We need a new bar for our 20 mm modular framing kit. Customers building machine guards and display cases keep asking for a framing profile with a rounded outside corner, because the square ones look rough and catch hands and sleeves. The outside should be one smooth, unbroken curve of at least 10 mm radius that wipes clean. The other two faces are flat, meet square, and take the kit's nuts and brackets. First item is the 200 mm length that fills our standard bay, about 50,000 a year. It's a middle-priced product: no gold plating, but it's on show and has to match the kit's matt silver. Indoor use, wiped down weekly with neutral soap.

It has to fit what we already sell. Section is 20 x 20 mm, flush with its neighbours. Each flat face has a slot 6 on its centre line, 10 mm from the square corner: mouth 6.2 mm, lips 1.5 mm thick, 11 mm of flat seat under the lips, floor 5.5 mm below the face. The shortest nut is the hammer nut, 5.8 mm along the bar once turned. The ends take our M6 x 1 thread-forming screws where the two slot centre lines cross, 12 mm deep, tightened to 6 N m. One nut must hold a steady 800 N straight out, without the slot bending enough to jam it. Doors and knocked panels put about 400 N on a nut again and again. With the 800 N at mid-length and the bar held at its ends, I don't want more than 0.5 mm of sag. Keep a bar under 100 g, since people ship whole frames.

We're a normal framing house: saws, drilling, milling and a bit of sheet work here, with outside suppliers for castings, mouldings, rolled and extruded sections, plating, painting and anodising. Use whichever suits.

## Design

## What the kit fixes and what is left

The kit fixes the 20 mm square, both slots, the end screw's axis and the 200 mm length. I am free to choose the material, the curve, the inside of the section and the way it is made. Three load cases decide those:

- **Nut pull.** 800 N on one nut is 400 N on each lip. The hammer nut spreads it over only 5.8 mm of bar.
- **Bending.** The same 800 N at mid-length gives 800 × 200 / 4 = 40,000 N mm.
- **End screw.** 6 N m on M6 gives roughly 6,000 / (0.2 × 6) = 5,000 N of pull on the formed thread.

The 100 g limit works against all three. It allows 500 g a metre.

## Which material can stay under 100 g

In steel, 100 g over 200 mm is 64 mm² of section, or 42 mm of 1.5 mm strip. The outline less the two slot mouths is already over 55 mm long, before any slot is folded. Rigid plastic at about 3 GPa would sag 23 times as far as aluminium, or about 8 mm in this section. That leaves aluminium.

6063-T6 yields at 170 MPa, flows well through a hollow die and anodises to an even silver. 6082-T6 yields at about 250 MPa and would help the lips. It is harder to push through a hollow die with 1.5 mm walls, and it anodises less evenly on a face that is on show. I take 6063-T6 and keep 6082 in reserve in case the lips fail their test.

## The curve and what sits behind it

The end screw needs a hub round its bore. The slot floors lie 4.5 mm from the bore's axis, so the hub is 9 mm square and its corner is 6.36 mm from the axis. The radius of the curve decides how that corner meets the outer wall.

| Choice | Option | Worked at the limits | Result |
|---|---|---|---|
| Curve | R10 | Wall's inside is 8.5 mm from the axis, 2.1 mm clear of the hub | Hub's corner stands free unless a fourth web is added; no margin on the radius |
| Curve | R15 | Wall's inside is 6.43 mm from the axis, within 0.1 mm of the hub | R0.5 roundings at the chambers' tips join hub and wall; chosen |
| Curve | R20 | Wall's inside is 4.36 mm from the axis, 2 mm into the hub | No flat beside a flush neighbour; the curve cuts off the hub's corner |
| Inside | Solid behind the curve | 219 mm², 0.59 kg/m, 118 g | Over the mass limit |
| Inside | Two closed chambers | 160 mm², 0.43 kg/m, 86 g | Chosen |
| Making | Milled from square bar | Closed chambers cannot be milled, so the bar stays solid | Too heavy, and slow at 50,000 a year |
| Making | Extruded | The whole section in one pass | Chosen |

R15 runs out 5 mm before each edge. A 1.5 mm corner radius takes part of that and leaves 3.5 mm of true flat, so the bar lines up with a square neighbour.

The curved wall is 1.5 mm thick over both chambers. Three 1.5 mm webs leave the hub at 45 degrees. One runs to the solid square corner. The other two run toward the ends of the curve, then turn to meet the slotted faces squarely. Each chamber ends in a tail 1 mm high beside the slot, which keeps that area from becoming a thick lump.

## Lips under a short nut

Lip thickness and overhang belong to the kit, so only the metal behind them is mine. The undercut is 12 mm wide: the 11 mm seat plus an R0.5 root at each side. A sharp root would concentrate stress where the lip bends. The slot's side turns into its sloping flank through R1.5.

The seat lies between 3.1 and 5.5 mm off the slot's centre, so I take the nut's load at 4.3 mm, 1.2 mm from the start of the root. With no help from the bar on either side of the nut:

- At 800 N: 400 × 1.2 / (5.8 × 1.5² / 6) = 221 MPa, above the 170 MPa yield.
- At 400 N: 110 MPa.

The surface of the root therefore yields locally under the full static load. My estimate is that this starts near 590 N and that the lips keep a set of only about 0.001 mm after 1,000 N. Both figures need a test. The second counts on help from the bar beside the nut: alone, 5.8 mm of lip yields right through at 2 × 170 × 5.8 × 1.5² / (4 × 1.2) = 920 N. The lip beside the chamber is the weaker one, because a 1.5 mm wall backs it instead of the solid corner.

Each lip also has a 0.5 mm rebate at the mouth.

## End screw

A formed M6 × 1 thread wants a hole half a pitch under size, so the bore is 5.5 mm. Four grooves on the diagonals, 1.5 mm wide and 7 mm across, reach past the 6 mm thread. They give displaced metal somewhere to go and lower the driving torque. They leave 65 percent of the circle to carry thread. I estimate that 12 mm of it strips near 10 kN, twice the screw's pull.

A shallow V-groove in each slot floor centres a drill. It also makes the thinnest wall round the bore or a chamber, 1.37 mm between groove and bore. The hub faces inside the chambers have the same groove.

## Piece, process and finish

| Piece | Count | Material | Process | What it asks of the shape |
|---|---|---|---|---|
| Profile | 1 | Aluminium 6063-T6 | Extruded through a porthole die, aged, blasted matt, clear anodised, sawn | One constant section, even walls, mirrored chambers, every edge rounded |

The year's need is 10 km of bar, about 4.3 tonnes, which easily carries the cost of a die. The die has three cores, for the bore and two chambers, and two tongues for the slots. Each slot is about 51 mm² behind a 6.2 mm mouth, or 1.3 times the mouth squared, which is a sturdy tongue. The chambers mirror each other about the diagonal, so metal flow is balanced. The smallest die radius is 0.2 mm.

Blasting and anodising in mill lengths handles far fewer pieces than treating cut bars. The chambers are open at both ends and drain. Sawing comes last and the cut ends are deburred.

## Bought parts and building a frame

The product contains no bought parts; nuts, screws and brackets come from the kit. In a frame:

1. Form the end threads.
2. Load sliding nuts before the ends are closed.
3. Turn the curve outward and fit the joints loosely.
4. Square the frame and tighten.

## Check against the brief

The sag and bending sums use a smaller principal second moment of 0.48 cm⁴ and a larger one of 0.68 cm⁴, both estimates.

| Target | Verdict |
|---|---|
| 20 × 20 mm, 200 mm long, flush | Met as drawn: 20 × 20 × 200 mm; extrusion and saw tolerances have to be set against the kit's bars |
| Unbroken outside curve, at least R10 | Met: R15, running out into a 3.5 mm flat and an R1.5 edge at each side |
| Slot 6 on two square faces | Met as drawn for the 6.2 mouth, 11 seat, 5.5 floor and centre line 10 mm from the corner. Lip missed: 1.5, but 1.0 at the 0.5 mm wide rebate, which has to be filled unless the buyer allows it. The kit's nuts and brackets have to be tried in it |
| Under 100 g | Met: 159.8 mm² × 200 mm × 2.7 g/cm³ = 86 g |
| Sag under 0.5 mm at 800 N | Estimated at 0.34 mm, from 800 × 200³ / (48 × 69,000 × I) averaged over both moments; to be tested |
| 800 N steady on one nut | To be tested; the lip roots yield locally, at 221 MPa against 170. It needs 6082-T6 or a longer nut unless the set is worked out and proved too small to jam the nut |
| 400 N repeated on one nut | Missed for doors and guards until the kit's sliding nut is checked and supplied; fatigue and screw preload are not worked out and are to be tested |
| M6 end screw at 6 N m | To be tested; estimated margin of two on stripping |
| Matt silver, weekly soap | Colour match and wear to be tested |
| Middle price | Not costed; die, bar, finish and sawing have to be priced before release |

Bending stress under the 800 N is about 80 MPa, less than half of yield.

Open points and side effects:

- The lips have no normal safety margin under a short hammer nut, and a door or guard panel that pulls one out can fall on someone. The bar can't be released for doors and guards until the kit's sliding nut is checked to be at least 12 mm long and is supplied with every hinge and panel holder; that lowers the root stress at 800 N to 221 × 5.8 / 12 = 107 MPa, but the nut has to be loaded before the frame is closed.
- A screw that reaches the slot floor jacks the nut against the lips and can bend them. The kit's screw lengths have to be checked against the 5.5 mm floor, and any that reach it shortened.
- The section is symmetric about one diagonal only, so a load square to a face also pushes the bar sideways, by about 0.06 mm at 800 N.
- One end screw resists twisting by friction alone, so corner joints need tabs in the slots. The model has none; whether the kit's brackets bring them is still to be checked.
- The sawn ends are bare metal. That suits indoor use; where they show, the kit needs a cap with the R15 outline, because a square one would stick out 15 × (√2 − 1) = 6.2 mm past the curve and catch sleeves again. The cap's thickness and fixing have to be worked out, since it comes on top of the 200 mm that fills the bay. The model still lacks both this cap and the sliding nut at least 12 mm long.

design.py (build123d, millimetres) builds the pieces and their assembly, and ends with product, the parts list, where each made piece names the folder of its shop programs. Its other words: order: each copy with the way it comes from, and how far; part_of: the larger machine; yearly: how many are made in a year; spec: the ratings, loads, sizes and flows of such a product.

FILE: design.py
"""Rounded 20 x 20 aluminium framing profile with two 6 mm T-slots."""
from math import sqrt

from build123d import *


# Bar
SIZE = 20
LENGTH = 200
ARC_R = 15  # the rounded side; it runs out into a short flat at each edge
CORNER_R = 1.5
WALL = 1.5  # rounded wall and webs
BLEND_R = 0.4
EDGE_R = 0.2  # die radius on lips and grooves

# T-slots: slot B6 on the 20 grid, for the hammer and sliding nuts of that series
MOUTH = 6.2
LIP = 1.5
UNDERCUT = 12
NUT_SEAT = 11  # flat under the lips, the width of slot B6
SLOT_DEPTH = 5.5
LIP_STEP = 0.5  # rebate along the outer edge of each lip
ROOT_R = (UNDERCUT - NUT_SEAT) / 2  # at the root of each lip
KNEE_R = 1.5  # where the slot's side turns into the web
PULL_OUT = 1000  # newtons on one nut, static

# Hub: B6 core bore for an M6 thread-forming screw
BORE_D = 5.5
RELIEF_W = 1.5  # four relief grooves on the diagonals
RELIEF_SPAN = 7
VEE_W = 1.6  # centring groove in each face of the hub
VEE_DEPTH = 0.4
BRIDGE_R = 0.5  # where the hub's corner joins the rounded wall

# Places, from the bore's axis
HALF = SIZE / 2
ROUND_SIDE = (-HALF, HALF)
HUB = HALF - SLOT_DEPTH
WEB_SHIFT = WALL / sqrt(2)  # from a diagonal to the flank of its 45 degree web
FLOOR_END = HUB - WEB_SHIFT
TAIL = UNDERCUT / 2 + WALL  # underside of a chamber's narrow end


def sharp_corners(sketch):
    """The vertices at which two edges meet at an angle."""
    ends = [(edge @ end, edge % end) for edge in sketch.edges() for end in (0, 1)]
    corners = []
    for vertex in sketch.vertices():
        a, b = (tangent for point, tangent in ends if (point - Vector(vertex)).length < 0.001)
        if a.cross(b).length > 0.01:
            corners.append(vertex)
    return corners


def slot_section():
    """One T-slot with its centring groove, opening upward."""
    with BuildSketch() as slot:
        Polygon(
            (0, HUB - VEE_DEPTH),
            (VEE_W / 2, HUB),
            (FLOOR_END, HUB),
            (UNDERCUT / 2, UNDERCUT / 2 + WEB_SHIFT),
            (UNDERCUT / 2, HALF - LIP),
            (MOUTH / 2, HALF - LIP),
            (MOUTH / 2, HALF - LIP_STEP),
            (MOUTH / 2 + LIP_STEP, HALF - LIP_STEP),
            (MOUTH / 2 + LIP_STEP, HALF),
            (0, HALF),
            align=None,
        )
        knee, root = slot.vertices().group_by(Axis.X)[-1].sort_by(Axis.Y)
        for corner, radius in ((root, ROOT_R), (knee, KNEE_R), ((FLOOR_END, HUB), BLEND_R)):
            fillet(slot.vertices().sort_by_distance(corner)[0], radius)
        mirror(about=Plane.YZ)
    return slot.sketch


def chamber_sections():
    """The two chambers under the rounded wall, mirrored about the diagonal."""
    with BuildSketch() as chambers:
        Rectangle(SIZE - 2 * WALL, SIZE - 2 * WALL)
        fillet(chambers.vertices().sort_by_distance(ROUND_SIDE)[0], ARC_R - WALL)
        Polygon(
            (-HALF, HUB),
            (-VEE_W / 2, HUB),
            (0, HUB - VEE_DEPTH),
            (VEE_W / 2, HUB),
            (FLOOR_END, HUB),
            (TAIL - WEB_SHIFT, TAIL),
            (HALF, TAIL),
            (HALF, HALF),
            (-HALF, HALF),
            align=None,
            mode=Mode.INTERSECT,
        )
        fillet(chambers.vertices().sort_by(Axis.X)[0], BRIDGE_R)
        fillet(sharp_corners(chambers), BLEND_R)
        mirror(about=Plane(origin=(0, 0, 0), z_dir=(1, 1, 0)))
    return chambers.sketch


def make_profile():
    """The bar along x, with the bore on that axis and the slots toward -z and +y."""
    slot, chambers = slot_section(), chamber_sections()
    with BuildPart() as profile:
        with BuildSketch(Plane.YZ) as section:
            Rectangle(SIZE, SIZE)
            fillet(section.vertices().sort_by_distance(ROUND_SIDE)[0], ARC_R)
            fillet(sharp_corners(section), CORNER_R)
            add(chambers, mode=Mode.SUBTRACT)
            for angle in (180, 270):
                add(slot, rotation=angle, mode=Mode.SUBTRACT)
            Circle(BORE_D / 2, mode=Mode.SUBTRACT)
            for angle in (45, 135):
                Rectangle(RELIEF_SPAN, RELIEF_W, rotation=angle, mode=Mode.SUBTRACT)
            fillet(sharp_corners(section), EDGE_R)
        extrude(amount=LENGTH)
    return profile.part


if __name__ == "__main__":
    assembly = Compound(children=[
        Location((0, -HALF, HALF)) * make_profile(),  # Profile-1
    ])

product = {
    "name": "Rounded 20 x 20 aluminium profile, slot 6",
    "yearly": 50000,
    "part_of": "modular aluminium frame",
    "pieces": {
        "Profile": {"folder": "profile", "material": "aluminium 6063-T6", "finish": "anodised aluminium"},
    },
    "order": [{"put": ["Profile-1"]}],
    "spec": {
        "size": [LENGTH, SIZE, SIZE],
        "grams": 0.43 * LENGTH,  # 0.43 kg a metre
        "mates": [
            ["Profile-1", "slot B6", [LENGTH / 2, -HALF, 0], [0, 0, -1]],
            ["Profile-1", "slot B6", [LENGTH / 2, 0, HALF], [0, 1, 0]],
        ],
        # Static pull-out limit of one nut, on both lips at once. Under a short hammer nut the root
        # fillets yield at their surface and the lips set about 0.001; repeated loads stay under half of it.
        "loads": [
            {"on": "Profile-1", "newtons": PULL_OUT / 2, "way": [0, 1, 0],
             "at": [LENGTH / 2, -LIP, HALF + side * (MOUTH + NUT_SEAT) / 4]}
            for side in (-1, 1)
        ],
    },
}
